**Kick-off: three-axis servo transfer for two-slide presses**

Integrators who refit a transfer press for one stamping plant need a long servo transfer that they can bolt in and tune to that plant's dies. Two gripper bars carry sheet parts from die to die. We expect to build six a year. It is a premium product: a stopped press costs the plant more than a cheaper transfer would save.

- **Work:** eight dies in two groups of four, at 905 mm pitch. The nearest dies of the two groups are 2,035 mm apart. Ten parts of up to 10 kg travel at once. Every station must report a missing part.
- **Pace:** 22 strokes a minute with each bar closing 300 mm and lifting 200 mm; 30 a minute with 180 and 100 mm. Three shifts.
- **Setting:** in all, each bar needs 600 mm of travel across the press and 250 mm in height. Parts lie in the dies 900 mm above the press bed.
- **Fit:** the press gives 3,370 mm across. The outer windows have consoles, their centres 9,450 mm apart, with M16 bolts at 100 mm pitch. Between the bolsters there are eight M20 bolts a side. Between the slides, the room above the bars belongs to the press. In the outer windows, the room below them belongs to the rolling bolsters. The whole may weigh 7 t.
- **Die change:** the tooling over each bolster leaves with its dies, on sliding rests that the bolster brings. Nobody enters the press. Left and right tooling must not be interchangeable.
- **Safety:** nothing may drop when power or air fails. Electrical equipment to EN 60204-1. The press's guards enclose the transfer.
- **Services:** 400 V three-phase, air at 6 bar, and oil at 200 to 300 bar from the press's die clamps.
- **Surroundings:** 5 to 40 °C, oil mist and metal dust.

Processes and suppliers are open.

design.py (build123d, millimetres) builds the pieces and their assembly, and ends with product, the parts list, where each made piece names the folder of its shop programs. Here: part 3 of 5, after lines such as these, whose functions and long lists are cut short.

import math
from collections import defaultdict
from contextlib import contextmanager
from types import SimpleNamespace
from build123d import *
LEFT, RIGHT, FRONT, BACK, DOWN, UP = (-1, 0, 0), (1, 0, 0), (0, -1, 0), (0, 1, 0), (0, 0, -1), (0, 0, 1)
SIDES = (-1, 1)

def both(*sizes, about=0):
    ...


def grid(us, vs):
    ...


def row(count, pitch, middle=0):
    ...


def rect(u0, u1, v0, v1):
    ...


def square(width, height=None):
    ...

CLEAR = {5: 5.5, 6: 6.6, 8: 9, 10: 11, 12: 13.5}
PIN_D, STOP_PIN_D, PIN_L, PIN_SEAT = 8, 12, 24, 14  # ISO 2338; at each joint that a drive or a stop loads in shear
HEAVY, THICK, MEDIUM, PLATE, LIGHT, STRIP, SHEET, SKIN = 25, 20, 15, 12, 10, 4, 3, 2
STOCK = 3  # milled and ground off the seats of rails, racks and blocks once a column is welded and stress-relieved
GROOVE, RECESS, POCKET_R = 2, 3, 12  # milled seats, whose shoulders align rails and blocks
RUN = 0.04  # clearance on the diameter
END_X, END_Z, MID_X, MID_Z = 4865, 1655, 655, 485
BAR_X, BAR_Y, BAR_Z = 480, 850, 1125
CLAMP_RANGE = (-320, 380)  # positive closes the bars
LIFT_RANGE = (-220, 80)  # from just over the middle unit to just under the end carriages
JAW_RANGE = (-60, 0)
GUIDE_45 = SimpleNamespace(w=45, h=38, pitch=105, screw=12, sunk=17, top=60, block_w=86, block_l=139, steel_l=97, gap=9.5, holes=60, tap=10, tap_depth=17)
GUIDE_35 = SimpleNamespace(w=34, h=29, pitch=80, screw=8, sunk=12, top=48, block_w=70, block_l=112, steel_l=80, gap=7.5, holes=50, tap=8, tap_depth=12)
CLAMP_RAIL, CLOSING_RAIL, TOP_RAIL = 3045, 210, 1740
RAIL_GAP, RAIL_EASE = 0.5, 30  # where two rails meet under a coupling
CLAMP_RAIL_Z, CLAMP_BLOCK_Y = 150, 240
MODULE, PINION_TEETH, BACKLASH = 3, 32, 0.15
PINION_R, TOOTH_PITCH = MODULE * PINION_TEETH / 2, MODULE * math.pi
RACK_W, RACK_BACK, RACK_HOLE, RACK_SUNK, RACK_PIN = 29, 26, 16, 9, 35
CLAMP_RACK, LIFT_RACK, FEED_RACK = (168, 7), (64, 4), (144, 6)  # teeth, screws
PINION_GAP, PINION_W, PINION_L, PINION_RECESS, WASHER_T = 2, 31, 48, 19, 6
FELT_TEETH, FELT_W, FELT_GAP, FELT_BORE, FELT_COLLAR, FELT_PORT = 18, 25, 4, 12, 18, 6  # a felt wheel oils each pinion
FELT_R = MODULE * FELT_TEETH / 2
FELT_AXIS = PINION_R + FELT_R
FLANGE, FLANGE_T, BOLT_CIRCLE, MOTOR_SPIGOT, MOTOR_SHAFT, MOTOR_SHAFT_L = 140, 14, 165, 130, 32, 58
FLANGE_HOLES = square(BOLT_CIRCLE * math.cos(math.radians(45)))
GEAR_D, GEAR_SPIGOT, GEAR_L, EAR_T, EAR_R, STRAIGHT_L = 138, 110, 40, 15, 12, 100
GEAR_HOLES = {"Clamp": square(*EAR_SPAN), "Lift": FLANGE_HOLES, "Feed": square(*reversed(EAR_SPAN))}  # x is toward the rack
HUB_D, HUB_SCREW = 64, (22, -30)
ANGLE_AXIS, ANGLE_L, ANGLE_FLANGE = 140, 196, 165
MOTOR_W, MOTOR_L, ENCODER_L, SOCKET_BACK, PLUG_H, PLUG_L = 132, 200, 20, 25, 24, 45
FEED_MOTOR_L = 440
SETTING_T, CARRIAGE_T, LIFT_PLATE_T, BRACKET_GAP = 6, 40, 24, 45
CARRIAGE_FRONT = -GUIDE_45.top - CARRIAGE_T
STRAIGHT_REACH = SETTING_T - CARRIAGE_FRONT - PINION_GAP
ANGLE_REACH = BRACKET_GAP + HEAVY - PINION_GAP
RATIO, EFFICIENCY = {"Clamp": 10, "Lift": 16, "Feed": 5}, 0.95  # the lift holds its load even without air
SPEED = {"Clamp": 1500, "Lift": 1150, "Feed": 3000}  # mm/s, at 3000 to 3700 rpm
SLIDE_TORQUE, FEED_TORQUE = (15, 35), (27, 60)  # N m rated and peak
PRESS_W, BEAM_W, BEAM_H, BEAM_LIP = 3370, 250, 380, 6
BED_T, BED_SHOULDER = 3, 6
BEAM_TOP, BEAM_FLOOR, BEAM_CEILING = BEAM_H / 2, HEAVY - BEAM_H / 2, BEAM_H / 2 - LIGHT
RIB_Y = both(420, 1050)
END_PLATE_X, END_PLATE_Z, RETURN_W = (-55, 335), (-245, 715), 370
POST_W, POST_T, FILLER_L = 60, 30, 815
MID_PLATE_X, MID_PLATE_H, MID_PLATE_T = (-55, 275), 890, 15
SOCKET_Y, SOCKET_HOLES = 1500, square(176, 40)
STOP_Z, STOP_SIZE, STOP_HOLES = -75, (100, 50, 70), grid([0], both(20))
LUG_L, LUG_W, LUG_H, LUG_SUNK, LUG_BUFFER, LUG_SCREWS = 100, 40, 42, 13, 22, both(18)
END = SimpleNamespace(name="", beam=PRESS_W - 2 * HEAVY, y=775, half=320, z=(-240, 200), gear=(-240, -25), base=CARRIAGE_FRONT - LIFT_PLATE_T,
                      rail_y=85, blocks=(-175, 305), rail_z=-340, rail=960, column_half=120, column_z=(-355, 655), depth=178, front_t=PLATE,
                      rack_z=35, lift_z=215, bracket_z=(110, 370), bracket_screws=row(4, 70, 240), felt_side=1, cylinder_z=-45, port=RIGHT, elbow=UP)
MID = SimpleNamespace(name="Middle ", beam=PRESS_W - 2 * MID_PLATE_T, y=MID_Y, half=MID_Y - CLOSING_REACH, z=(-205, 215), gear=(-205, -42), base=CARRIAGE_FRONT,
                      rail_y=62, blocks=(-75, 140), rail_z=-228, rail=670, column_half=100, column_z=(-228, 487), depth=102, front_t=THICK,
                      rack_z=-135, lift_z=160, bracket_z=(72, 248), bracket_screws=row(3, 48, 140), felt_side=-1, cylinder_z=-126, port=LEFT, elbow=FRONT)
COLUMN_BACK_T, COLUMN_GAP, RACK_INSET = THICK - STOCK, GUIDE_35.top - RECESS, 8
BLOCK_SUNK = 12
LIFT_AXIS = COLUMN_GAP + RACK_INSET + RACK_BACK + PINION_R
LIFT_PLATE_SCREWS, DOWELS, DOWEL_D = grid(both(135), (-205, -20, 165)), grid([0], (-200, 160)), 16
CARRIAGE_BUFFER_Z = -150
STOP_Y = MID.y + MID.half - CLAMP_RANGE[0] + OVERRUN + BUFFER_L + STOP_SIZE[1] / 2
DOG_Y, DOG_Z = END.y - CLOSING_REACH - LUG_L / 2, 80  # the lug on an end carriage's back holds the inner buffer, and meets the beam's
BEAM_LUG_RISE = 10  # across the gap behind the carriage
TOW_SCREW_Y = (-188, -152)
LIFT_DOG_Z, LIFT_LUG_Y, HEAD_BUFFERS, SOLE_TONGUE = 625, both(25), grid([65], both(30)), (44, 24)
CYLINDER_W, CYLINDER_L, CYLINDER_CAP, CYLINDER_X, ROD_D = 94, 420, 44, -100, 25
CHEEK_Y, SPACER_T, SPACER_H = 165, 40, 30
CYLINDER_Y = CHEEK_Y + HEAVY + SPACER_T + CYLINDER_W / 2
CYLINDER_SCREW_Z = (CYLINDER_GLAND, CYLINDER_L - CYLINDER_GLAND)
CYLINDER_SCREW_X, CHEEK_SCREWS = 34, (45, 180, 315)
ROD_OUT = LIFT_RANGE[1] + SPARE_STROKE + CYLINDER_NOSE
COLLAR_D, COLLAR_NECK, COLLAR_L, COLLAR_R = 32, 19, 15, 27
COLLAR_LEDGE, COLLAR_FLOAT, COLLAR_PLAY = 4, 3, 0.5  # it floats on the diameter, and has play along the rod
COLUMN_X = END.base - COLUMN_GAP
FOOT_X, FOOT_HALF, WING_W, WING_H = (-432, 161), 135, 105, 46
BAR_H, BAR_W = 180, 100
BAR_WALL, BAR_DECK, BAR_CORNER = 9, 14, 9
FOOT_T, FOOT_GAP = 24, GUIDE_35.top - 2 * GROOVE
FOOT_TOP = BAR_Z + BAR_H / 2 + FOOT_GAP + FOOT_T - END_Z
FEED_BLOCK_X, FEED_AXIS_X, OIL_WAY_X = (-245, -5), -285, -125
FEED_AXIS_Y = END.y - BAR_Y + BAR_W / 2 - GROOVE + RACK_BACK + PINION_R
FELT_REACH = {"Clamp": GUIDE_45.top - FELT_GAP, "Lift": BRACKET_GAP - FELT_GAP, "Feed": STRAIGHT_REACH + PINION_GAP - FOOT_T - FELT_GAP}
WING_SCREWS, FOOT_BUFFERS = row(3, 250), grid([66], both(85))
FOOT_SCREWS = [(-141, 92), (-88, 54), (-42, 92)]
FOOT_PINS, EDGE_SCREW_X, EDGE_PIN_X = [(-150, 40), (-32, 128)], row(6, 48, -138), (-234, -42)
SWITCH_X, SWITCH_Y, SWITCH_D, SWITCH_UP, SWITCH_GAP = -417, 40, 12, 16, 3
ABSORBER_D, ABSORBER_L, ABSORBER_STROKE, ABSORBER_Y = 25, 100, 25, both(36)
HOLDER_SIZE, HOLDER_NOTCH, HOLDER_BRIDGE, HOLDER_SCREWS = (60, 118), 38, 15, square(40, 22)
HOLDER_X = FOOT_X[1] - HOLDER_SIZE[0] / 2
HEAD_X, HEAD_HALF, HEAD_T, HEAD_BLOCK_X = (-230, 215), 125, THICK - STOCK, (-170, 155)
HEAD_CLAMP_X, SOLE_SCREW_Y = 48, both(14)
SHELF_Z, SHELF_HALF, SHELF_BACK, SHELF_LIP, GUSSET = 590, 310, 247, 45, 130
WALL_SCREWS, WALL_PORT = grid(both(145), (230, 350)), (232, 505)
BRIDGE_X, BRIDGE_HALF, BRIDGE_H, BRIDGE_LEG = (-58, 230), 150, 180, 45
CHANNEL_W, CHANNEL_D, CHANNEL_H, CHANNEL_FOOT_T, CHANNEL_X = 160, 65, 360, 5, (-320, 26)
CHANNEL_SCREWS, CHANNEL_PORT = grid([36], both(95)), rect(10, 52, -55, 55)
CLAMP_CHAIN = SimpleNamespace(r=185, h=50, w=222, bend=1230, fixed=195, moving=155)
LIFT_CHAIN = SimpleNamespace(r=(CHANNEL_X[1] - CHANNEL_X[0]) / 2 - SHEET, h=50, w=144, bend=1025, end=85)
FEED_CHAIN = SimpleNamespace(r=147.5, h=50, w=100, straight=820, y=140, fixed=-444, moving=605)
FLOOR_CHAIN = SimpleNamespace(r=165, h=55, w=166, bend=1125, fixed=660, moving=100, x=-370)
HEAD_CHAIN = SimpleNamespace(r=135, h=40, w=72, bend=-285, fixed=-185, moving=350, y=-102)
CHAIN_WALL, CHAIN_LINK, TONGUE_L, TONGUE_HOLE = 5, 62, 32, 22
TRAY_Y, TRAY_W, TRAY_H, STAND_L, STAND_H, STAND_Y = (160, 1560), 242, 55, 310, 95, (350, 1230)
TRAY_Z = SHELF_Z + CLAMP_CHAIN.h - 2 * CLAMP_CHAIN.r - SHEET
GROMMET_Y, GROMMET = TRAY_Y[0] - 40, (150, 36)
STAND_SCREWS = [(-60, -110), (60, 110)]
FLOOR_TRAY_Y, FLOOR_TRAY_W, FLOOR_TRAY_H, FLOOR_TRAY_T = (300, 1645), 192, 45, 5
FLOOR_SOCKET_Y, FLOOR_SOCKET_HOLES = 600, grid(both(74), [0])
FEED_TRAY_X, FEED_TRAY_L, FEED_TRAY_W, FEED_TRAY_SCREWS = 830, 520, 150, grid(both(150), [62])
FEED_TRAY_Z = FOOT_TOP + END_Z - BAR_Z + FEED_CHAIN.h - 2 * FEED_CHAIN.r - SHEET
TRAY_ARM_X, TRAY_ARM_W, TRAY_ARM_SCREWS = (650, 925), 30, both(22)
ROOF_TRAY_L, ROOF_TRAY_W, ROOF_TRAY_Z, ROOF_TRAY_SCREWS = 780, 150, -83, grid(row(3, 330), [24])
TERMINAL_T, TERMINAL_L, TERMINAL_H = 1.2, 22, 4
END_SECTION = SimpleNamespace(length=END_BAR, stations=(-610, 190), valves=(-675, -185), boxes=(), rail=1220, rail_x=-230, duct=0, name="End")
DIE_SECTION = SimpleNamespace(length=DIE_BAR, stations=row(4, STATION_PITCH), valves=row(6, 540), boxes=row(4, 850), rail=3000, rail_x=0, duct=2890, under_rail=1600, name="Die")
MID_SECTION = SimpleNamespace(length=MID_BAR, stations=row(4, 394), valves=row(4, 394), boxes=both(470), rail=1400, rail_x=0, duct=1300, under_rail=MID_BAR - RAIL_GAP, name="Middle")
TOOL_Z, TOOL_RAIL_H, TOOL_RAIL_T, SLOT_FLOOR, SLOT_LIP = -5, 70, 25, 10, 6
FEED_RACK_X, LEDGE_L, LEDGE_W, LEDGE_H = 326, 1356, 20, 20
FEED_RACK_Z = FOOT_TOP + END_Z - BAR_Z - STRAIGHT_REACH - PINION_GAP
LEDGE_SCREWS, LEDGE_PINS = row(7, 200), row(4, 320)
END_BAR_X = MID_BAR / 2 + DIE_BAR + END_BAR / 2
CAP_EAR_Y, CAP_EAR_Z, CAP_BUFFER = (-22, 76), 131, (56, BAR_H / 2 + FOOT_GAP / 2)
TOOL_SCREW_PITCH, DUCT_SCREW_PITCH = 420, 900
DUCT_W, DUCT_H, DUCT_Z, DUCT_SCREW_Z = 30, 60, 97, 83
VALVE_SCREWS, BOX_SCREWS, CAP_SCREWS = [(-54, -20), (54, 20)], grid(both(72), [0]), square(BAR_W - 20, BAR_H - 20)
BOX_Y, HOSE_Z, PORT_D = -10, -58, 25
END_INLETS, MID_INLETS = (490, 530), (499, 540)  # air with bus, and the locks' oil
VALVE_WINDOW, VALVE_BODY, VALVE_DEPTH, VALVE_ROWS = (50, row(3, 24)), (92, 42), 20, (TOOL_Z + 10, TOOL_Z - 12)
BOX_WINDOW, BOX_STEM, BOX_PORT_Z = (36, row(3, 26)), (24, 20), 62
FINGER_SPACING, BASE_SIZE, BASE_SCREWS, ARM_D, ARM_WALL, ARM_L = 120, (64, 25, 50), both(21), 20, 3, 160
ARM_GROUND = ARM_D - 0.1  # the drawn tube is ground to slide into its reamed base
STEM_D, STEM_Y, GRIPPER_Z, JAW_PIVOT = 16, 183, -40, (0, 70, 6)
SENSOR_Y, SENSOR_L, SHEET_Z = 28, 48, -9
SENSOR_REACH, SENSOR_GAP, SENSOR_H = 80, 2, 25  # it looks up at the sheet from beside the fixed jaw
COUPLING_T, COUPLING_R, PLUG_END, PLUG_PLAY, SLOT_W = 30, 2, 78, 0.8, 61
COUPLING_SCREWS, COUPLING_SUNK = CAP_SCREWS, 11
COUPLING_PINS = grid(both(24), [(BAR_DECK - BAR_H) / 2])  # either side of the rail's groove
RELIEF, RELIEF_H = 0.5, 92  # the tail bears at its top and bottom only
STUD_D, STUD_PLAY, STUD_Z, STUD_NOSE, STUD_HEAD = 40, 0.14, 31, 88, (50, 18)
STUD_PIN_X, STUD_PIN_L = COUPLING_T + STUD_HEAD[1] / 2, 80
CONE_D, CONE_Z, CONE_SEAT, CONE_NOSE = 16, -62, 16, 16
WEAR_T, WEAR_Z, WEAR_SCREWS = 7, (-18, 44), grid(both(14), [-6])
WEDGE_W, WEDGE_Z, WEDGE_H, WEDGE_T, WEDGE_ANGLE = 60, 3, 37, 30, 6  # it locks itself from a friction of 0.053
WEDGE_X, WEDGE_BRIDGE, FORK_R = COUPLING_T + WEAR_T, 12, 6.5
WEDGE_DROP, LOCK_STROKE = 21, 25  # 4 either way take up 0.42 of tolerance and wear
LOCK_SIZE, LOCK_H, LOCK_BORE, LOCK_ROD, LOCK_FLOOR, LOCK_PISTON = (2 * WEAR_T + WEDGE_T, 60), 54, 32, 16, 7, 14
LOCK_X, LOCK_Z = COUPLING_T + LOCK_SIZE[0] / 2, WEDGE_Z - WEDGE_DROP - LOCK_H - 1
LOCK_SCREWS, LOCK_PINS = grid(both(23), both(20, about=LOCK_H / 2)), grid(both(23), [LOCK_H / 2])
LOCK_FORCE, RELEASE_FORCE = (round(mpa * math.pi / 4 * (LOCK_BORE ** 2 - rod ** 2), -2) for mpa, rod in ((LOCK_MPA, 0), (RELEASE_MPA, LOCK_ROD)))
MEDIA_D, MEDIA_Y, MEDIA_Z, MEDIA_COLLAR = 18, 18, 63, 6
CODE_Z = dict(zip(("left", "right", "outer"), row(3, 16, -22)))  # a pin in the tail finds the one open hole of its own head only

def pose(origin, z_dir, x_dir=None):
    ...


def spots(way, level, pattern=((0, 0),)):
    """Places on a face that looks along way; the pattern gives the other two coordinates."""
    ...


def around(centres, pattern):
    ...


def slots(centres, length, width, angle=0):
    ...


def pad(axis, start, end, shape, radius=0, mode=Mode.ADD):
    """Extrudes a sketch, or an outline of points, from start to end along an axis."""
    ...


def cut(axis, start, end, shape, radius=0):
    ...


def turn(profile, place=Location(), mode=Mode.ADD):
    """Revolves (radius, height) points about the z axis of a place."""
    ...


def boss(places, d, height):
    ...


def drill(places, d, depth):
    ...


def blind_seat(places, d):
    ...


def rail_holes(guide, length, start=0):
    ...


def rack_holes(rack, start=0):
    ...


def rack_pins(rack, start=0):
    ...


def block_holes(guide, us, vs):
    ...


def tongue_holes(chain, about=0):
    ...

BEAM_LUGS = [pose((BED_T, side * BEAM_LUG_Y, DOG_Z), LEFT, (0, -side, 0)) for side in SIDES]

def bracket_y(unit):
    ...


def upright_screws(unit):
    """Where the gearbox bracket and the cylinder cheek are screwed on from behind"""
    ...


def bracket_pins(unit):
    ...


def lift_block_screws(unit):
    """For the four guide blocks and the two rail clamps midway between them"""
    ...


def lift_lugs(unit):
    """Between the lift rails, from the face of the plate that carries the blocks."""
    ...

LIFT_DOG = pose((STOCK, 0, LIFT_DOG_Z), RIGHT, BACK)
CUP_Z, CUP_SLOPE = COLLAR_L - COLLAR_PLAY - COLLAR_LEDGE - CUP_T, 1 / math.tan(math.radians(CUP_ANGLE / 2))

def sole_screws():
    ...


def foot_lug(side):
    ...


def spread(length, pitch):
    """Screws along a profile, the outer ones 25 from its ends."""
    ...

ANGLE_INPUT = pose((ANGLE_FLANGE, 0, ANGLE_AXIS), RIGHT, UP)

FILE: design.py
def make_earth_terminal():
    with BuildPart() as part:
        boss(spots(UP, 0), 11, TERMINAL_T)
        pad("z", 0, TERMINAL_T, rect(0, TERMINAL_L, -3, 3))
        boss(spots(LEFT, TERMINAL_L, [(0, TERMINAL_H)]), 7.5, 10)
        drill(spots(UP, TERMINAL_T), 6.5, TERMINAL_T)
    return part.part


def make_floor_socket():
    with BuildPart() as part:
        pad("z", 0, CHAIN_WALL, square(166, 40), 4)
        pad("y", -20, 20, rect(-64, 64, 0, FLOOR_CHAIN.h))
        pad("y", 12, 20, rect(-78, 78, 0, FLOOR_CHAIN.h))  # cord grip
        cut("y", -20, -4, rect(-58, 58, 10, FLOOR_CHAIN.h - 6), 3)
        pad("y", -18, -4, rect(-58, -52, 24, 34))  # coding key
        drill(spots(UP, CHAIN_WALL, FLOOR_SOCKET_HOLES), CLEAR[5], CHAIN_WALL)
    return part.part


def make_station_valve():
    """A flange-mounted valve and input module, with push-in ports and sockets on its back, inside the bar."""
    with BuildPart() as part:
        pad("y", -8, 0, square(132, 64), 4)
        cut("y", -8, -3, square(124, 56), 2)
        pad("y", -12, -3, rect(-24, -8, -20, 12))
        boss(spots(FRONT, -3, [(-36, -12), (22, -12)]), 13, 10)
        pad("y", -6, 0, rect(66, 130, 12, 18))
        pad("y", -11, 0, rect(130, 185, 7, 23), 3)  # service plug
        pad("y", 0, VALVE_DEPTH, slots([(0, 0)], *VALVE_BODY))
        drill(spots(BACK, 0, VALVE_SCREWS), CLEAR[5], 3)
    return part.part


def make_distributor():
    with BuildPart() as part:
        pad("z", 0, 22, square(170, 44), 5)
        pad("z", BOX_PORT_Z - BAR_H / 2 - 8, 0, square(*BOX_STEM), 2)  # bus in and out
        drill(spots(UP, 22, BOX_SCREWS), CLEAR[5], 22)
        drill(spots(UP, 22, BOX_SCREWS), 11, 19)
        drill(spots(BACK, 22, grid(row(4, 30), [11])), 9, 8)  # M8 sockets for the dies' own sensors
    return part.part


def make_lock_cylinder():
    top = LOCK_FLOOR + LOCK_STROKE + LOCK_PISTON
    with BuildPart() as part:
        pad("z", 0, LOCK_H, square(*LOCK_SIZE), 1)
        drill(spots(UP, top), LOCK_BORE, top - LOCK_FLOOR)
        drill(spots(UP, LOCK_H), LOCK_ROD, LOCK_H - top)
        drill(spots(RIGHT, LOCK_SIZE[0] / 2, LOCK_SCREWS), CLEAR[6], LOCK_SIZE[0])
        blind_seat(spots(LEFT, -LOCK_SIZE[0] / 2, LOCK_PINS), PIN_D)
    return part.part


def make_lock_rod():
    """Its shoulder, at z = 0, carries the wedge."""
    low, rod, piston = LOCK_Z + LOCK_FLOOR + WEDGE_DROP - WEDGE_Z, (LOCK_ROD - RUN) / 2, (LOCK_BORE - RUN) / 2
    with BuildPart() as part:
        turn([(0, low), (piston, low), (piston, low + LOCK_PISTON), (rod, low + LOCK_PISTON), (rod, 0), (5, 0), (5, WEDGE_BRIDGE), (0, WEDGE_BRIDGE)])
    return part.part


def make_media_coupler(bore=0):
    """With a bore a face-sealing air port, without one a ring of sprung contacts."""
    r, back = MEDIA_D / 2, COUPLING_T + MEDIA_COLLAR
    with BuildPart() as part:
        turn([(bore / 2, 0), (r, 0), (r, COUPLING_T), (r + 1.5, COUPLING_T), (r + 1.5, back), (bore / 2, back)])
    return part.part


def make_slot_nut():
    with BuildPart() as part:
        pad("x", -30, 30, [(-1, -6.8), (-1, 6.8), (-SLOT_LIP, 6.8), (-SLOT_LIP, 11), (-14, 11), (-14, -11), (-SLOT_LIP, -11), (-SLOT_LIP, -6.8)])
        drill(spots(BACK, 0, grid(BASE_SCREWS, [0])), 8, 14)
    return part.part


def make_swivel_clamp():
    """Two slit collars at right angles, each drawn shut by its screw."""
    reach = STEM_Y - ARM_L
    with BuildPart() as part:
        pad("z", -15, 15, rect(-15, 15, -reach - 30, 24), 6)
        pad("x", -10, 10, rect(-reach - 24, -reach - 6, 15, 27))
        drill(spots(FRONT, -reach - 30), ARM_D, 30)
        drill(spots(UP, 15), STEM_D, 30)
        cut("x", -1, 1, rect(0, 24, -15, 15))
        cut("x", -1, 1, rect(-reach - 30, -reach, 0, 27))
        boss(spots(RIGHT, -10, [(16, 0), (-reach - 15, 20)]), 6, 25)
        boss(spots(RIGHT, 15, [(16, 0)]) + spots(RIGHT, 10, [(-reach - 15, 20)]), 10, 6)
    return part.part


def make_gripper():
    _, y, z = JAW_PIVOT
    with BuildPart() as part:
        pad("y", -20, y + 12, square(46, 42), 6)
        pad("x", -14, 14, [(y + 12, -21), (y + 48, -16), (y + 48, SHEET_Z), (y + 12, SHEET_Z)])  # fixed jaw
        boss(spots(UP, 21), STEM_D, 46)
        boss(spots(UP, 21, [(0, 44)]), 14, 8)  # flow control
        cut("x", -8.1, 8.1, rect(y - 13, y + 12, SHEET_Z, 21))
        boss(spots(RIGHT, -27, [(y, z)]), 8, 54)
        drill(spots(RIGHT, 23, [(SENSOR_Y, 0)]), 8, 12)
    return part.part


def make_gripper_jaw():
    """Shuts on sheet from 0.5 thick."""
    with BuildPart() as part:
        pad("x", -8, 8, [(-8, -8), (34, -8), (36, -14.5), (48, -14.5), (48, -2), (20, 9), (-8, 9)])
        drill(spots(RIGHT, 8), 8.06, 16)
    return part.part


def make_part_sensor():
    """Its arm swings on the stalk to set the gap, and the stalk's nut locks it."""
    face = SHEET_Z - SENSOR_GAP
    with BuildPart() as part:
        turn([(0, -10), (4, -10), (4, 0), (6, 0), (6, 6), (4, 6), (4, SENSOR_L), (0, SENSOR_L)])
        pad("z", *both(3, about=SENSOR_L), [(-25, -6), (18, -6), (46, face - 14), (SENSOR_REACH, face - 14), (SENSOR_REACH, face - 4), (50, face - 4), (22, 6), (-25, 6)])
        boss(spots(FRONT, face, [(SENSOR_REACH, SENSOR_L)]), 12, SENSOR_H)
    return part.part


# ---------------------------------------------------------------- layout and order of assembly

places, bodies, open_steps = defaultdict(list), defaultdict(list, frame=[]), [[]]
joins, joints, loops, couples, drives, cables, mounted = [], [], [], [], [], [], []
HANDS = {1: "left", -1: "right"}  # the sides of a unit, seen from its carriages

class Site:
    """A place on a body, from which pieces are fitted."""

    def __init__(self, body, frame):
        self.body, self.frame = body, frame

    def at(self, place=Location(), body=None):
        return Site(body or self.body, self.frame * place)

    def point(self, point=(0, 0, 0)):
        return [round(v, 3) for v in (self.frame * Pos(*point)).position]

    def way(self, way):
        return [round(v, 6) for v in (self.frame * Pos(*way)).position - self.frame.position]

    def copy(self, piece, place=Location()):
        places[piece].append(self.frame * place)
        bodies[self.body].append(f"{piece}-{len(places[piece])}")
        return bodies[self.body][-1]

    def put(self, names, way, travel, **words):
        open_steps[-1].append({"put": names, "from": self.way(way), "travel": travel, **words})
        return names

    def steer(self, names, *moves, **words):
        open_steps[-1].append({"put": names, "path": [self.way(move) for move in moves], **words})

    def fit(self, piece, place, way, travel=60):
        return self.put([self.copy(piece, place)], way, travel)[0]

    def fit_all(self, piece, spots, travel):
        """Copies that go in along the axis of their holes."""
        return self.put([self.copy(piece, spot) for spot in spots], Plane(spots[0]).z_dir, travel)

    def screw(self, size, length, spots, kind="Screw"):
        self.fit_all(f"{kind} M{size}x{length}", spots, length + 20)

    def nut(self, size, grip, spots, *way_in):
        nuts = [self.copy(f"Lock nut M{size}", spot * Pos(0, 0, -grip) * Rot(180, 0, 0)) for spot in spots]
        self.steer(nuts, Plane(spots[0]).z_dir * -15, *way_in)

    def pin(self, holder, spots):
        join("press", holder, *self.fit_all("Pin", spots, 60))

    def pour(self, piece, holder):
        bed = self.copy(piece)
        open_steps[-1].append({"put": [bed], "in_place": "poured"})
        join("glue", holder, bed)

    @contextmanager
    def group(self, name, way, travel, *further, **words):
        open_steps.append([])
        yield
        steps = open_steps.pop()
        open_steps[-1].append({"group": name, "steps": steps})
        self.steer([f"@{name}"], Vector(way) * travel, *further, **words)

    def joint(self, name, kind, moves, axis, point=(0, 0, 0), **words):
        joints.append({"name": name, "type": kind, "on": self.body, "moves": moves, "at": self.point(point), "axis": self.way(axis), **words})
        return joints[-1]


def join(how, first, *others):
    joins.extend([first, other, how] for other in others)


def lay_chain(joint, piece, chain, site, other, centre, bend_way, second_way, runs, lies_on=False, sheets=(SHEET, SHEET), nuts_from=()):
    """An energy chain, screwed to site at its first end and to other at its second: through a sheet with lock nuts, or with 0 into a plate."""
    place = pose(centre, tuple(Vector(bend_way).cross(Vector(second_way))), bend_way)
    joint["flexes"] = site.at(body=joint["on"]).copy(piece, place)
    open_steps[-1].append({"put": [joint["flexes"]], "in_place": "threaded"})
    faces = ((BACK, CHAIN_WALL - chain.r), (BACK, chain.r - chain.h + CHAIN_WALL) if lies_on else (FRONT, chain.r - CHAIN_WALL))
    for end, run, face, sheet in zip((site, other), runs, faces, sheets):
        tongue, holes = site.at(place, end.body), spots(*face, grid([-run - TONGUE_HOLE], tongue_holes(chain)))
        tongue.steer([tongue.copy(f"Button screw M5x{16 if sheet else 10}", hole) for hole in holes], Vector(face[0]) * 85, (-40, 0, 0))
        if sheet:
            site.at(body=end.body).nut(5, CHAIN_WALL + sheet, [place * hole for hole in holes], *nuts_from)


def fit_lug(site, holder=None, buffer=True, piece="Stop lug", rise=0):
    """It is dowelled to its holder; on a bar it sits in a cross groove instead."""
    if holder:
        join("press", holder, *site.fit_all("Stop pin", spots(UP, -PIN_L / 2), 30))
    site.fit(piece, Location(), UP)
    site.screw(10, 45 + rise, spots(UP, LUG_H + rise - LUG_SUNK, grid(LUG_SCREWS, [0])))
    if buffer:
        site.fit_all("Buffer", spots(RIGHT, LUG_L / 2, [(0, LUG_BUFFER + rise)]), 20)


def fit_felt(site, kind, name):
    """A felt wheel on its axle, behind the plate that carries a gearbox. Gives its site, whose x is the way to its oil port."""
    wheel = site.at(Pos(0, 0, FELT_REACH[kind] - FELT_W), f"{name} {kind.lower()} felt")
    site.index, site.hinge = len(places["Felt wheel"]), wheel.body
    _, site.name = site.put([site.copy(f"{kind} felt axle"), wheel.copy("Felt wheel")], UP, 20)
    site.joint(wheel.body, "hinge", wheel.body, DOWN, (0, 0, FELT_REACH[kind] - FELT_W / 2))
    return site


def fit_earth(site, travel=30):
    """A ring terminal on a spot that is left unpainted. Gives the end of its lead."""
    site.fit("Earth terminal", Location(), UP, travel)
    site.fit_all("Screw M6x10", spots(UP, TERMINAL_T), travel)
    return site, (TERMINAL_L, 0, TERMINAL_H)


def fit_rail(site, piece, guide, length, place):
    rail = site.at(place)
    rail.fit(piece, Location(), UP)
    rail.screw(guide.screw, 40 if guide is GUIDE_45 else 30, spots(UP, guide.h - guide.sunk, grid(rail_holes(guide, length), [0])))


def fit_rack(site, piece, rack, place, holder):
    rack_site, bed = site.at(place), BED_T if rack is CLAMP_RACK else 0
    if bed:
        rack_site.pour("Rack bed", holder)
    rack_site.name = rack_site.fit(piece, Location(), UP)
    rack_site.screw(8, 30 if rack is LIFT_RACK else 35, spots(UP, RACK_W - RACK_SUNK, grid(rack_holes(rack), [-RACK_HOLE])))
    first, second = rack_site.fit_all("Pin", spots(UP, 1 - bed - PIN_L / 2, grid(rack_pins(rack), [-RACK_HOLE])), 60)
    join("press", holder, first)
    join("press", rack_site.name if rack is FEED_RACK else holder, second)  # a feed rack's second pin slides in the ledge's slot
    return rack_site


def fit_drive(kind, joint, site, rack, felt, socket_turn, plug_turn):
    """Gearbox, pinion and motor of one axis; site is the gearbox's flange face. Gives the plug."""
    name, angled = joint["name"], kind == "Lift"
    reach = ANGLE_REACH if angled else STRAIGHT_REACH
    torque, length, motor = (FEED_TORQUE, FEED_MOTOR_L, "Feed") if kind == "Feed" else (SLIDE_TORQUE, MOTOR_L, "Servo")
    along = (rack.frame.inverse() * site.frame).position.X
    wheel = rack.at(Pos(along, PINION_R, PINION_GAP) * Rot(0, 0, -math.degrees(along / PINION_R)), f"{name} pinion")
    beside = (rack.frame.inverse() * felt.frame).position.X
    places["Felt wheel"][felt.index] = rack.frame * Pos(beside, PINION_R, FELT_GAP) * Rot(0, 0, math.degrees(along / FELT_R) + 180 / FELT_TEETH)
    housing = rack.at(pose((along, PINION_R, PINION_GAP + reach), UP, FRONT), site.body)
    spindle = site.at(ANGLE_INPUT if angled else Pos(0, 0, STRAIGHT_L) * Rot(0, 0, 90 * (kind == "Feed")), f"{name} rotor")
    flange = site.at((ANGLE_INPUT if angled else Pos(0, 0, STRAIGHT_L)) * Rot(0, 0, socket_turn))
    with site.group(f"{name} gearbox", UP, reach + 10):
        cases = [site.copy("Lift bevel housing"), site.copy("Lift bearing cap", Pos(0, 0, ANGLE_L))] if angled else [spindle.at(body=site.body).copy(f"{kind} motor adapter", Pos(0, 0, -STRAIGHT_L))]
        output, intake = wheel.copy(f"{kind} output shaft", Pos(0, 0, reach)), spindle.copy(f"{kind} input shaft")
        site.put([housing.copy(f"{kind} gear housing"), *cases, output, intake], UP, 60)
        pinion = wheel.fit("Pinion", Location(), DOWN)
        wheel.fit("Pinion washer", *spots(DOWN, PINION_RECESS), DOWN)
        wheel.screw(12, 30, spots(DOWN, PINION_RECESS - WASHER_T))
    housing.fit_all("Screw M10x40" if kind == "Clamp" else "Screw M10x35", spots(UP, EAR_T, GEAR_HOLES[kind]), ANGLE_L + 40 if angled else 60)
    stator, rotor = flange.put([flange.copy(f"{motor} motor"), spindle.copy(f"{motor} rotor")], UP, MOTOR_SHAFT_L + 10)
    flange.screw(10, 30, spots(UP, FLANGE_T, FLANGE_HOLES))
    spindle.fit_all("Screw M6x20", spots(BACK, 7, [HUB_SCREW]), FLANGE / 2 + 20)
    join("clamp", intake, rotor)
    plug = flange.at(pose((MOTOR_W / 2, 0, length - SOCKET_BACK), RIGHT, DOWN) * Rot(0, 0, plug_turn))
    plug.fit("Motor plug", Location(), UP, 15)
    rolling = Vector(joint["axis"]).dot(Vector(rack.way(RIGHT))) * (-1 if kind == "Clamp" else 1)
    site.joint(wheel.body, "hinge", wheel.body, UP)
    flange.joint(spindle.body, "hinge", spindle.body, UP)
    couples.append({"follows": wheel.body, "drive": joint["name"], "ratio": rolling * math.degrees(1 / PINION_R), "between": [pinion, rack.name], "unit": True})
    couples.append({"follows": spindle.body, "drive": wheel.body, "ratio": RATIO[kind], "between": [intake, output], "unit": True})
    couples.append({"follows": felt.hinge, "drive": wheel.body, "ratio": -PINION_TEETH / FELT_TEETH, "between": [felt.name, pinion]})
    rated, peak = (round(t * RATIO[kind] * EFFICIENCY * 1000 / PINION_R) for t in torque)
    drives.append({"joint": joint["name"], "by": [stator, rotor], "rated": rated, "peak": peak, "speed": SPEED[kind], "brake": True})
    return plug


def fit_beam(site, name, unit):
    """The box beam with its end plates (MAG welded), rails, guide blocks and racks. Gives the carriages and their racks."""
    with site.group(f"{name} beam", UP, 100):
        face = site.fit(f"{unit.name}beam face".capitalize(), Location(), LEFT)
        floor = site.fit(f"{unit.name}beam floor".capitalize(), Pos(0, 0, BEAM_FLOOR), RIGHT)
        join("weld", face, floor)
        for y in RIB_Y:
            join("weld", site.fit("Beam rib", Pos(0, y, 0), RIGHT, BEAM_W), face, floor)
        top = site.fit(f"{unit.name}beam top".capitalize(), Pos(0, 0, BEAM_CEILING), UP)
        back = site.fit(f"{unit.name}beam back".capitalize(), Pos(BEAM_W, 0, 0), RIGHT)
        join("weld", top, face, back)
        join("weld", floor, back)
        for side in SIDES:
            if unit is END:
                plate = site.fit("End plate", Pos(0, side * (unit.beam + HEAVY) / 2, 0), (0, side, 0))
                y = side * (unit.beam / 2 - RETURN_W + POST_W / 2)
                filler = site.fit("Filler post", Pos(BEAM_W + POST_T / 2, y, BEAM_FLOOR), RIGHT, 100)
                post = site.fit("Flange post", Pos(BEAM_W + 1.5 * POST_T, y + side * 10, END_PLATE_Z[0]), RIGHT, 100)
                join("weld", filler, back, post)
                join("weld", site.fit("Return flange", Pos(END_PLATE_X[1], side * (unit.beam - RETURN_W) / 2, 0), RIGHT), post, plate)
            else:
                plate = site.fit("Middle end plate", Pos(0, side * (unit.beam + MID_PLATE_T) / 2, -MID_Z), (0, side, 0))
            join("weld", plate, face, floor, top, back)
            mounted.append(plate)
    carriages = {}
    for side in SIDES:
        place = Pos(0, side * unit.y, 0)
        carriages[side] = site.at(place, f"{bar_name(site.at(place))} {name} carriage")
    first = -(CLAMP_RAIL + CLOSING_RAIL) / 2
    for z in both(CLAMP_RAIL_Z):  # the blocks run on where the closing rail goes last
        site.at(pose((0, first, z), LEFT)).pour("Rail bed", face)
        fit_rail(site, "Clamp rail", GUIDE_45, CLAMP_RAIL, pose((0, first + CLOSING_RAIL, z), LEFT))
        for side, y in reversed(grid(SIDES, both(CLAMP_BLOCK_Y))):
            block = carriages[side].copy("Clamp block", pose((0, y, z), LEFT, BACK if y > 0 else FRONT))
            site.steer([block], (0, first + CLOSING_RAIL / 2 - side * unit.y - y, 0), (-100, 0, 0))
        fit_rail(site, "Closing rail", GUIDE_45, CLOSING_RAIL, pose((0, first, z), LEFT))
    if unit is END:
        for place in BEAM_LUGS:
            fit_lug(site.at(place), face, piece="Beam lug", rise=BEAM_LUG_RISE)
    starts = {-1: -CLAMP_RACK[0] * TOOTH_PITCH, 1: 0}
    return [(side, carriages[side], fit_rack(site, "Clamp rack", CLAMP_RACK, pose((0, starts[side], unit.gear[1] + PINION_R), LEFT), face)) for side in SIDES]


def bar_name(site):
    return "front" if site.point()[1] < 0 else "rear"


def fit_channel(site, name, sheet=0):
    with site.group(f"{name} channel", UP, 60):
        join("weld", site.fit("Channel foot", Location(), UP), site.fit("Chain channel", Location(), UP))
    site.screw(6, 20 if sheet else 12, spots(UP, 0, CHANNEL_SCREWS))
    if sheet:
        site.nut(6, CHANNEL_FOOT_T + sheet, spots(UP, 0, CHANNEL_SCREWS))


def fit_shelf(car, name):
    with car.group(f"{name} shelf", RIGHT, 80):
        wall = car.fit("Shelf wall", Pos(CARRIAGE_FRONT, 0, 0), LEFT)
        shelf = car.fit("Shelf", Pos(0, 0, SHELF_Z), UP)
        for y in both(SHELF_HALF - 10):
            join("weld", car.fit("Shelf gusset", Pos(CARRIAGE_FRONT + LIGHT, y, SHELF_Z - STRIP), (0, math.copysign(1, y), 0)), wall, shelf)
        bridge = car.fit("Bridge", Pos(0, 0, SHELF_Z), UP)
        join("weld", shelf, wall, bridge)
        for way, x in ((LEFT, BRIDGE_X[0] + STRIP / 2), (RIGHT, BRIDGE_X[1] - STRIP / 2)):
            join("weld", car.fit("Bridge portal", Pos(x, 0, SHELF_Z), way, 8), bridge)
    car.screw(10, 30, spots(RIGHT, CARRIAGE_FRONT + LIGHT, WALL_SCREWS))
    fit_channel(car.at(Pos(CHANNEL_X[1], 0, CHANNEL_Z[1]) * Rot(0, 0, 180)), f"{name} carriage", STRIP)


def fit_carriage(car, name, unit, side):
    """Gives the felt wheels of clamp and lift."""
    thickness, length = (LIFT_PLATE_T, 20) if unit is END else (CARRIAGE_T, 35)
    behind = unit.base + thickness
    with car.group(f"{name} carriage", LEFT, 400):
        plate = car.fit("Lift plate" if unit is END else "Middle carriage plate", Pos(unit.base, 0, 0), LEFT)
        for place in lift_lugs(unit):
            fit_lug(car.at(Pos(unit.base, 0, 0) * place), plate)
        car.put([car.copy("Guide block", pose((unit.base - COLUMN_GAP, y, z), RIGHT, DOWN if z < 0 else UP)) for y, z in grid(both(unit.rail_y), unit.blocks)], LEFT, 60)
        car.put([car.copy("Rail clamp", pose((unit.base - COLUMN_GAP, y, sum(unit.blocks) / 2), RIGHT, UP)) for y in both(unit.rail_y)], LEFT, 60)
        car.screw(8, length, spots(RIGHT, behind - BLOCK_SUNK, lift_block_screws(unit)))
        car.pin(plate, spots(LEFT, unit.base + PIN_L / 2, grid([bracket_y(unit)], bracket_pins(unit))))
        car.fit(f"{unit.name}gearbox bracket".capitalize(), Pos(unit.base, bracket_y(unit), 0), LEFT)
        beside = (unit.base - LIFT_AXIS, bracket_y(unit) + HEAVY / 2, unit.lift_z + unit.felt_side * FELT_AXIS)
        lift_felt = fit_felt(car.at(pose(beside, BACK, (0, 0, unit.felt_side))), "Lift", name)
        car.fit(f"{unit.name}cylinder cheek".capitalize(), Pos(unit.base, CHEEK_Y, unit.cylinder_z), LEFT)
        car.screw(10, length + 10, spots(RIGHT, behind - 11, upright_screws(unit)))
        if unit is END:
            base = car.fit("Carriage plate", Pos(CARRIAGE_FRONT, 0, 0), RIGHT)
            join("press", base, *car.fit_all("Dowel", spots(LEFT, CARRIAGE_FRONT + 30, DOWELS), 60))
            car.screw(12, 30, spots(LEFT, unit.base + 13, LIFT_PLATE_SCREWS))
            fit_lug(car.at(pose((-GUIDE_45.top, -side * DOG_Y, DOG_Z), RIGHT, (0, -side, 0))), base)
            fit_shelf(car, name)
        else:
            car.fit_all("Buffer", spots((0, -side, 0), -side * unit.half, [(CARRIAGE_FRONT + CARRIAGE_T / 2, CARRIAGE_BUFFER_Z)]), 20)
        clamp_felt = fit_felt(car.at(pose((-GUIDE_45.top, unit.gear[0] + FELT_AXIS, unit.gear[1]), RIGHT, BACK)), "Clamp", name)
    car.screw(10, 40, spots(LEFT, CARRIAGE_FRONT + 14, block_holes(GUIDE_45, both(CLAMP_BLOCK_Y), both(CLAMP_RAIL_Z))))
    return clamp_felt, lift_felt


def fit_cylinder(car, column, unit):
    site = car.at(Pos(unit.base + CYLINDER_X, 0, unit.cylinder_z))
    site.put([site.copy("Cylinder spacer", Pos(0, CHEEK_Y + HEAVY, z)) for z in CYLINDER_SCREW_Z], BACK, 60)
    site.put([site.copy(f"{unit.name}balance cylinder".capitalize(), Pos(0, CYLINDER_Y, 0)), site.at(body=column.body).copy("Balance rod", Pos(0, CYLINDER_Y, COLLAR_PLAY - ROD_OUT))], BACK, 100)
    site.screw(8, 80, spots(FRONT, CHEEK_Y, grid(both(CYLINDER_SCREW_X), CYLINDER_SCREW_Z)))


def fit_foot(column, name, side, walls):
    """Gives the feed's felt wheel."""
    foot, bar, cheek_y, cheeks = column.at(Pos(0, 0, FOOT_TOP)), side * (BAR_Y - END.y), END.column_half + MEDIUM / 2, {}
    for way, wall in zip(SIDES, walls):
        foot.pin(wall, spots((0, way, 0), way * (END.column_half - PLATE), FOOT_PINS))
        cheeks[way] = foot.fit("Foot cheek", Pos(0, way * cheek_y, 0), (0, way, 0))
        foot.screw(12, 30, spots((0, way, 0), way * (END.column_half + MEDIUM), FOOT_SCREWS))
    foot.pin(cheeks[side], spots(DOWN, PIN_L / 2, grid(EDGE_PIN_X, [side * cheek_y])))
    with foot.group(f"{name} foot", DOWN, 100):
        plate = foot.fit(f"Foot plate {HANDS[side]}", Location(), UP)
        holder = foot.at(Pos(HOLDER_X, bar, -FOOT_T))
        join("press", plate, *holder.fit_all("Stop pin", spots(DOWN, PIN_L / 2), 30))
        with holder.group(f"{name} feed stop", DOWN, 60):
            holder.fit("Absorber holder", Location(), DOWN)
            for nose in spots(RIGHT, HOLDER_SIZE[0] / 2, grid(ABSORBER_Y, [-LUG_H / 2])):
                holder.put([holder.copy("Shock absorber", nose), holder.copy("Absorber rod", nose)], LEFT, ABSORBER_L)
        holder.screw(10, 35, spots(UP, FOOT_T, HOLDER_SCREWS))
        fit_lug(foot.at(foot_lug(side)), plate, buffer=False, piece="Foot lug")
        foot.put([foot.copy("Guide block", pose((x, bar, GROOVE - FOOT_T - GUIDE_35.top), UP, way)) for x, way in zip(FEED_BLOCK_X, (RIGHT, LEFT))], DOWN, 60)
        foot.screw(8, 30, spots(UP, 0, block_holes(GUIDE_35, FEED_BLOCK_X, [bar])))
        felt = fit_felt(foot.at(pose((FEED_AXIS_X + FELT_AXIS, -side * FEED_AXIS_Y, -FOOT_T), DOWN)), "Feed", name)
        foot.fit_all("Buffer", spots(UP, 0, FOOT_BUFFERS), 20)
        foot.fit_all("Reference switch", spots(UP, 0, [(SWITCH_X, bar + side * SWITCH_Y)]), 80)
        for angle in (0, 180):
            wing = foot.at(Pos(sum(FOOT_X) / 2, 0, 0) * Rot(0, 0, angle) * Pos(0, FOOT_HALF, 0))
            wing.fit("Foot wing", Location(), BACK)
            wing.screw(6, 12, spots(BACK, STRIP, grid(WING_SCREWS, [-HEAVY / 2])), "Button screw")
    foot.screw(8, 40, spots(DOWN, -FOOT_T, grid(EDGE_SCREW_X, both(cheek_y))))
    return felt


def fit_column(column, name, unit, side):
    """The end columns run into their carriages from below, the middle ones from above."""
    with column.group(f"{name} column", DOWN if unit is END else UP, 1000):
        back = column.fit(f"{unit.name}column back".capitalize(), Location(), RIGHT)
        sides = [column.fit(f"{unit.name}column rack side".capitalize(), Pos(0, -unit.column_half, 0), FRONT),
                 column.fit(f"{unit.name}column side".capitalize(), Pos(0, unit.column_half - PLATE, 0), BACK)]
        front = column.fit(f"{unit.name}column front".capitalize(), Pos(-unit.depth, 0, 0), LEFT)
        join("weld", back, *sides)
        join("weld", front, *sides)
        if unit is END:
            join("weld", column.fit("Column lid", Pos(0, 0, unit.column_z[1]), UP), back, front)
            join("weld", column.fit("Balance arm", Pos(CYLINDER_X + COLUMN_GAP, unit.column_half + STOCK, unit.cylinder_z - ROD_OUT), BACK), sides[1])
        else:
            y, top = side * (BAR_Y - unit.y), unit.column_z[1]
            arm = Pos(-unit.depth - unit.front_t, 0, BAR_Z + ROOF_TRAY_Z - 2 * HEAD_CHAIN.r - LIGHT / 2 - MID_Z) * Rot(90 + 90 * side, 0, 0)
            join("weld", column.fit(f"Column head {HANDS[side]}", Pos(0, 0, top), UP), back, front, *sides)
            join("weld", column.fit("Chain arm", arm, LEFT), front)
            track = top + HEAD_T + GUIDE_35.top
            # Track rollers pass the gap in the rail under a coupling; the clamp holds the middle section while the die bars are out.
            column.put([column.copy("Roller block", pose((x, y, track), DOWN, way)) for x, way in zip(HEAD_BLOCK_X, (LEFT, RIGHT))], UP, 60)
            column.fit("Rail clamp", pose((HEAD_CLAMP_X, y, track), DOWN), UP)
            column.screw(8, 25, spots(DOWN, top, block_holes(GUIDE_35, (*HEAD_BLOCK_X, HEAD_CLAMP_X), [y])))
            column.fit_all("Buffer", spots(DOWN, top, HEAD_BUFFERS), 20)
        for y in both(unit.rail_y):
            fit_rail(column, f"{unit.name}lift rail".capitalize(), GUIDE_35, unit.rail, pose((0, y, unit.rail_z), RIGHT, UP))
        rack = fit_rack(column, "Lift rack", LIFT_RACK, pose((-RACK_INSET - RACK_BACK, -unit.column_half, unit.rack_z), FRONT, UP), sides[0])
        if unit is END:
            column.felt = fit_foot(column, name, side, sides)
    if unit is END:
        fit_lug(column.at(LIFT_DOG), back, buffer=False)
    else:
        column.fit("Column sole", Pos(0, 0, unit.column_z[0]), DOWN)
        column.screw(10, 30, spots(DOWN, unit.column_z[0] - MEDIUM, sole_screws()), "Countersunk screw")
    rod_end = column.at(Pos(CYLINDER_X + COLUMN_GAP, CYLINDER_Y, unit.cylinder_z - ROD_OUT + COLLAR_PLAY - COLLAR_L))
    rod_end.fit("Conical seat", Pos(0, 0, CUP_Z), DOWN, 40)
    rod_end.fit("Rod collar", Location(), DOWN, 40)
    rod_end.screw(12, 35, spots(DOWN, 0), "Countersunk screw")
    return rack


def fit_support(beam, car, clamp_rack, unit, side):
    """One carriage with its column, both drives and the balance cylinder."""
    name = car.body.removesuffix(" carriage")
    column = car.at(Pos(unit.base - COLUMN_GAP, 0, 0), f"{name} column")
    clamp = beam.joint(f"{name} clamp", "slide", car.body, (0, -side, 0), (-GUIDE_45.h, side * unit.y, 0), range=CLAMP_RANGE)
    lift = car.joint(f"{name} lift", "slide", column.body, UP, (unit.base - COLUMN_GAP + GUIDE_35.h, 0, sum(unit.blocks) / 2), range=LIFT_RANGE)
    clamp_felt, lift_felt = fit_carriage(car, name, unit, side)
    gear = car.at(pose((CARRIAGE_FRONT, *unit.gear), LEFT, UP))
    gear.fit(f"{unit.name}setting plate".capitalize(), Location(), UP)
    clamp_plug = fit_drive("Clamp", clamp, gear.at(Pos(0, 0, SETTING_T)), clamp_rack, clamp_felt, *((0, 0) if unit is END else (-90, 180)))
    fit_cylinder(car, column, unit)
    lift_rack = fit_column(column, name, unit, side)
    gear = car.at(pose((unit.base - LIFT_AXIS, bracket_y(unit) - HEAVY / 2, unit.lift_z), FRONT, UP if unit is END else LEFT))
    lift_plug = fit_drive("Lift", lift, gear, lift_rack, lift_felt, *((90, 90) if unit is END else (-90, 180)))
    return SimpleNamespace(name=name, side=side, beam=beam, car=car, column=column, clamp=clamp, lift=lift,
                           clamp_plug=clamp_plug, lift_plug=lift_plug, clamp_felt=clamp_felt, lift_felt=lift_felt)


CHANNEL_Z = (END.column_z[1] + LIGHT + CHANNEL_FOOT_T, SHELF_Z + BRIDGE_H + CHANNEL_FOOT_T)
CLAMP_RUNS = (CLAMP_CHAIN.bend - CLAMP_CHAIN.fixed, CLAMP_CHAIN.bend - END.y - CLAMP_CHAIN.moving)
LIFT_RUNS = tuple(LIFT_CHAIN.bend - z - LIFT_CHAIN.end for z in reversed(CHANNEL_Z))
FLOOR_RUNS = (FLOOR_CHAIN.bend - FLOOR_CHAIN.fixed, FLOOR_CHAIN.bend - MID.y + FLOOR_CHAIN.moving)
HEAD_RUNS = (HEAD_CHAIN.fixed - HEAD_CHAIN.bend, HEAD_CHAIN.moving - HEAD_CHAIN.bend)


def feed_runs(end):
    """The lower and upper run of a feed chain at the left (-1) or right (1) end."""
    ahead = END_BAR_X + end * BAR_X + FEED_CHAIN.moving - (END_X - COLUMN_X - FEED_CHAIN.fixed)
    return (FEED_CHAIN.straight - ahead) / 2, (FEED_CHAIN.straight + ahead) / 2


def fit_end_unit(name, end):
    beam = Site("frame", Rot(0, 0, 90 + 90 * end) * Pos(-END_X, 0, END_Z))
    slides = fit_beam(beam, name, END)
    join("press", f"Beam top-{len(places['Beam top'])}", *beam.fit_all("Grommet", spots(UP, BEAM_TOP, grid([BEAM_W / 2], both(GROMMET_Y))), 30))
    for angle in (0, 180):
        tray = beam.at(Pos(BEAM_W / 2, 0, 0) * Rot(0, 0, angle))
        with tray.group(f"{name} tray {angle}", UP, 100):
            stands = tray.put([tray.copy("Tray stand", Pos(0, y, BEAM_TOP)) for y in STAND_Y], UP, 60)
            join("weld", tray.fit("Beam tray", Pos(0, 0, TRAY_Z), UP), *stands)
        tray.screw(8, 12, spots(UP, BEAM_TOP + SHEET, around(grid([0], STAND_Y), STAND_SCREWS)))
        tray.fit("Beam socket", Pos(0, SOCKET_Y, -BEAM_TOP), DOWN)
        tray.screw(6, 20, spots(DOWN, -BEAM_TOP - 6, around([(0, SOCKET_Y)], SOCKET_HOLES)))
    supports = [fit_support(beam, car, rack, END, side) for side, car, rack in slides]
    for support in supports:
        side, car, column = support.side, support.car, support.column
        fit_channel(column.at(Pos(CHANNEL_X[0] - COLUMN_X, 0, CHANNEL_Z[0])), column.body)
        centre = (BEAM_W / 2, side * CLAMP_CHAIN.bend, TRAY_Z + SHEET + CLAMP_CHAIN.r)
        lay_chain(support.clamp, "Clamp chain", CLAMP_CHAIN, beam, car, centre, (0, side, 0), UP, CLAMP_RUNS, True, (SHEET, STRIP), [(BEAM_W, 0, 0)])
        lay_chain(support.lift, "Lift chain", LIFT_CHAIN, car, column, (sum(CHANNEL_X) / 2, 0, LIFT_CHAIN.bend), UP, LEFT, LIFT_RUNS)
        support.end = end
    return supports


def fit_middle_unit():
    beam = Site("frame", Pos(MID_X, 0, MID_Z))
    slides = fit_beam(beam, "middle", MID)
    join("glue", "Middle beam back-1", beam.fit("Name plate", pose((BEAM_W, 0, 90), RIGHT, UP), RIGHT))
    supports = [fit_support(beam, car, rack, MID, side) for side, car, rack in slides]
    for support in supports:
        side, car = support.side, support.car
        stop = beam.at(Pos(0, side * STOP_Y, STOP_Z) * Rot(90 + 90 * side, 0, 0))
        stop.fit("Stop block", Location(), LEFT)
        stop.screw(12, 80, spots(LEFT, 40 - STOP_SIZE[0], STOP_HOLES))
        stop.fit_all("Buffer", spots(BACK, STOP_SIZE[1] / 2, [(CARRIAGE_FRONT + CARRIAGE_T / 2, 0)]), 20)
        tray = beam.at(Pos(FLOOR_CHAIN.x, 0, -MID_Z) * Rot(0, 0, 90 - 90 * side))
        mounted.append(tray.fit("Floor tray", Location(), UP))
        tray.fit("Floor socket", Pos(0, FLOOR_SOCKET_Y, FLOOR_TRAY_T), UP)
        tray.fit_all("Button screw M5x10", spots(UP, FLOOR_TRAY_T + CHAIN_WALL, around([(0, FLOOR_SOCKET_Y)], FLOOR_SOCKET_HOLES)), 2 * FLOOR_TRAY_H)
        car.fit("Tow arm", Pos(0, 0, MID.z[0]), DOWN)
        car.screw(8, 25, spots(DOWN, MID.z[0] - LIGHT, grid([CARRIAGE_FRONT + CARRIAGE_T / 2], TOW_SCREW_Y)))
        centre = (FLOOR_CHAIN.x, side * FLOOR_CHAIN.bend, FLOOR_TRAY_T + FLOOR_CHAIN.r - MID_Z)
        lay_chain(support.clamp, "Floor chain", FLOOR_CHAIN, beam, car, centre, (0, side, 0), UP, FLOOR_RUNS, True, (0, 0))
    return supports


def fit_coupling(site, name, head, code, air_y):
    """One half of a bar coupling. Oil drives the head's wedge behind the wings of the tail's stud, and pulls it out again."""
    lock = []
    with site.group(name, LEFT, PLUG_END):
        block = site.fit("Coupling head" if head else "Coupling tail", Location(), UP)
        site.fit_all("Media coupler", spots(RIGHT, 0, [(air_y, MEDIA_Z)]), PLUG_END)
        site.fit_all("Bus coupler", spots(RIGHT, 0, [(-air_y, MEDIA_Z)]), PLUG_END)
        site.pin(block, spots(RIGHT, COUPLING_T - PIN_L / 2, COUPLING_PINS))
        if head:
            join("press", block, *site.fit_all("Cone bush", spots(LEFT, 1, [(0, CONE_Z)]), 30))
            site.fit_all("Code plug", spots(LEFT, 1, [(0, z) for key, z in CODE_Z.items() if key != code]), 20)
            site.fit("Wear plate", Pos(COUPLING_T, 0, 0), RIGHT)
            site.screw(6, 20, spots(RIGHT, WEDGE_X, WEAR_SCREWS), "Countersunk screw")
            first, second = around([(0, LOCK_Z)], LOCK_PINS)
            site.pin(block, spots(RIGHT, COUPLING_T - PIN_L / 2, [first]))
            join("press", block, *site.fit_all("Diamond pin", spots(RIGHT, COUPLING_T, [second]), 60))  # its lands face up and down, so both pins take the cylinder's thrust
            wedge = site.at(Pos(WEDGE_X, 0, WEDGE_Z), f"{name} wedge")
            with site.group(f"{name} lock", RIGHT, PLUG_END):
                barrel, rod = site.put([site.copy("Lock cylinder", Pos(LOCK_X, 0, LOCK_Z)), wedge.copy("Lock rod", Pos(WEDGE_T / 2, 0, 0))], UP, 60)
                lock = [rod, wedge.fit("Lock wedge", Location(), UP, 20)]
            site.screw(6, 55, spots(RIGHT, COUPLING_T + LOCK_SIZE[0], around([(0, LOCK_Z)], LOCK_SCREWS)))
            site.joint(wedge.body, "slide", wedge.body, DOWN, (LOCK_X, 0, LOCK_Z + LOCK_H), range=(0, WEDGE_DROP))
            drives.append({"joint": wedge.body, "by": [barrel, rod], "rated": LOCK_FORCE, "peak": RELEASE_FORCE, "speed": 10, "brake": False})
        else:
            site.fit("Pull stud", pose((0, 0, STUD_Z), LEFT, UP), RIGHT, 180)
            join("press", block, *site.fit_all("Stud pin", spots(BACK, -STUD_PIN_L / 2, [(STUD_PIN_X, STUD_Z)]), 100))
            site.pin(block, spots(LEFT, RELIEF + PIN_L / 2, [(0, CODE_Z[code])]))
            site.fit_all("Locating cone", spots(LEFT, 0, [(0, CONE_Z)]), 30)
            site.screw(6, 25, spots(RIGHT, COUPLING_T, [(0, CONE_Z)]))
    site.screw(8, 35, spots(LEFT, COUPLING_SUNK, COUPLING_SCREWS))
    return lock

def fit_finger(site):
    site.fit("Finger base", Location(), BACK)
    site.screw(8, 35, spots(BACK, BASE_SIZE[1], grid(BASE_SCREWS, [0])))
    arm = site.fit("Finger arm", *spots(BACK, 0), BACK)
    site.fit_all("Set screw", spots(UP, ARM_GROUND / 2 + 16, [(0, BASE_SIZE[1] / 2)]), 20)
    clamp = site.fit("Swivel clamp", Pos(0, STEM_Y, 0), BACK)
    hand = site.at(Pos(0, STEM_Y, GRIPPER_Z))
    name = f"jaw {len(places['Gripper']) + 1}"
    gripper, jaw = hand.put([hand.copy("Gripper"), hand.at(body=name).copy("Gripper jaw", Pos(JAW_PIVOT) * Rot(-JAW_RANGE[0], 0, 0))], DOWN, 60)
    join("clamp", clamp, arm, gripper)
    hand.joint(name, "hinge", name, RIGHT, JAW_PIVOT, range=JAW_RANGE)
    drives.append({"joint": name, "by": [gripper, jaw], "rated": 18, "peak": 24, "speed": 600, "brake": False})
    return hand


def fit_section(bar, section, x, hand, *way_in, **words):
    """A bar section with its guide rail, couplings, valves and tooling rail. Gives its site, which lists its wedges."""
    site, half = bar.at(Pos(x, 0, 0)), section.length / 2
    piece = "Middle bar" if section is MID_SECTION else f"{section.name} bar {'left' if hand < 0 else 'right'}"
    site.section, site.hand, site.locks = section, hand, []
    with site.group(f"{bar.body} {piece.lower()}", (hand, 0, 0), *way_in, **words):
        tube = site.fit(piece, Location(), UP)
        ports = [*section.stations, *END_INLETS] if section is END_SECTION else section.stations
        join("press", tube, *site.fit_all("Port grommet", spots(BACK, BAR_W / 2, [(hand * x, HOSE_Z) for x in ports]), 20))
        if section is MID_SECTION:
            join("press", tube, *site.fit_all("Port grommet", spots(FRONT, -BAR_W / 2, grid(both(*MID_INLETS), [HOSE_Z])), 20))
        for side in [-hand] if section is END_SECTION else SIDES:
            code = "outer" if section is END_SECTION or section is DIE_SECTION and side == hand else "left" if (x or side) < 0 else "right"
            face = site.at(Pos(side * half, 0, 0) * Rot(0, 0, 90 + 90 * side))
            site.locks += fit_coupling(face, f"coupling {len(places['Media coupler']) + 1}", section is not DIE_SECTION, code, side * MEDIA_Y)
        if section is END_SECTION:
            site.fit("Bar cap", Pos(hand * (half - PLATE / 2), 0, 0), (hand, 0, 0))
            site.screw(8, 30, spots((hand, 0, 0), hand * half, CAP_SCREWS), "Button screw")
            fit_rail(site, "Feed rail", GUIDE_35, TOP_RAIL, pose((hand * (half - PLATE), 0, BAR_H / 2 - GROOVE), UP, (-hand, 0, 0)))
            site.put([site.copy("Tray arm", Pos(hand * x, 0, -BAR_H / 2)) for x in TRAY_ARM_X], DOWN, 60)
            site.screw(6, 20, spots(DOWN, -BAR_H / 2 - LIGHT, [(hand * x, y) for x, y in grid(TRAY_ARM_X, TRAY_ARM_SCREWS)]), "Button screw")
            ledge = site.at(Pos(hand * FEED_RACK_X, BAR_W / 2 - GROOVE, FEED_RACK_Z))
            ledge.pin(tube, spots(BACK, GROOVE - BAR_WALL, grid(LEDGE_PINS, [-LEDGE_H / 2])))
            holder = ledge.fit("Rack ledge", Location(), BACK)
            ledge.screw(6, 30, spots(BACK, LEDGE_W, grid(LEDGE_SCREWS, [-LEDGE_H / 2])), "Countersunk screw")
            site.rack = fit_rack(ledge, "Feed rack", FEED_RACK, Pos(-FEED_RACK[0] * TOOTH_PITCH / 2, RACK_BACK, 0), holder)
            site.fit_all("Buffer", spots((-hand, 0, 0), hand * (half - PLATE), [CAP_BUFFER]), 20)  # it stands over the rack's outer pin
            tray = site.at(Pos(hand * FEED_TRAY_X, BAR_W / 2, FEED_TRAY_Z))
            tray.fit("Feed tray", Location(), BACK)
            tray.screw(6, 12, spots(BACK, SHEET, FEED_TRAY_SCREWS), "Button screw")
        else:
            fit_rail(site, f"{section.name} bar rail", GUIDE_35, section.under_rail, pose((hand * (RAIL_GAP / 2 - half), 0, GROOVE - BAR_H / 2), DOWN, (hand, 0, 0)))
            site.fit(f"{section.name} duct", Pos(0, -(BAR_W + DUCT_W) / 2, DUCT_Z), FRONT)
            site.screw(6, 12, spots(FRONT, -BAR_W / 2 - SKIN, grid(spread(section.duct, DUCT_SCREW_PITCH), [DUCT_SCREW_Z])), "Button screw")
            site.fit_all("Distributor", spots(UP, BAR_H / 2, grid(section.boxes, [BOX_Y])), 120)
            site.screw(5, 12, spots(UP, BAR_H / 2 + 3, around(grid(section.boxes, [BOX_Y]), BOX_SCREWS)), "Button screw")
        valves = [(hand * x, TOOL_Z) for x in section.valves]
        upturned = section is MID_SECTION or section is END_SECTION and hand > 0
        site.put([site.copy("Station valve", Pos(x, -BAR_W / 2, z) * Rot(0, 180 * upturned, 0)) for x, z in valves], FRONT, 60)
        site.screw(5, 12, spots(FRONT, -BAR_W / 2 - 3, around(valves, VALVE_SCREWS)), "Button screw")
        rail = site.at(Pos(hand * section.rail_x, BAR_W / 2, TOOL_Z))
        rail.fit(f"{section.name} tool rail", Location(), BACK)
        rail.screw(6, 20, spots(BACK, SLOT_FLOOR, grid(spread(section.rail, TOOL_SCREW_PITCH), [0])), "Countersunk screw")
        site.fingers = [[site.at(Pos(x, BAR_W / 2 + TOOL_RAIL_T, TOOL_Z)) for x in both(FINGER_SPACING / 2, about=hand * station)] for station in section.stations]
        site.put([finger.copy("Slot nut") for pair in site.fingers for finger in pair], (-hand, 0, 0), section.rail)
    return site
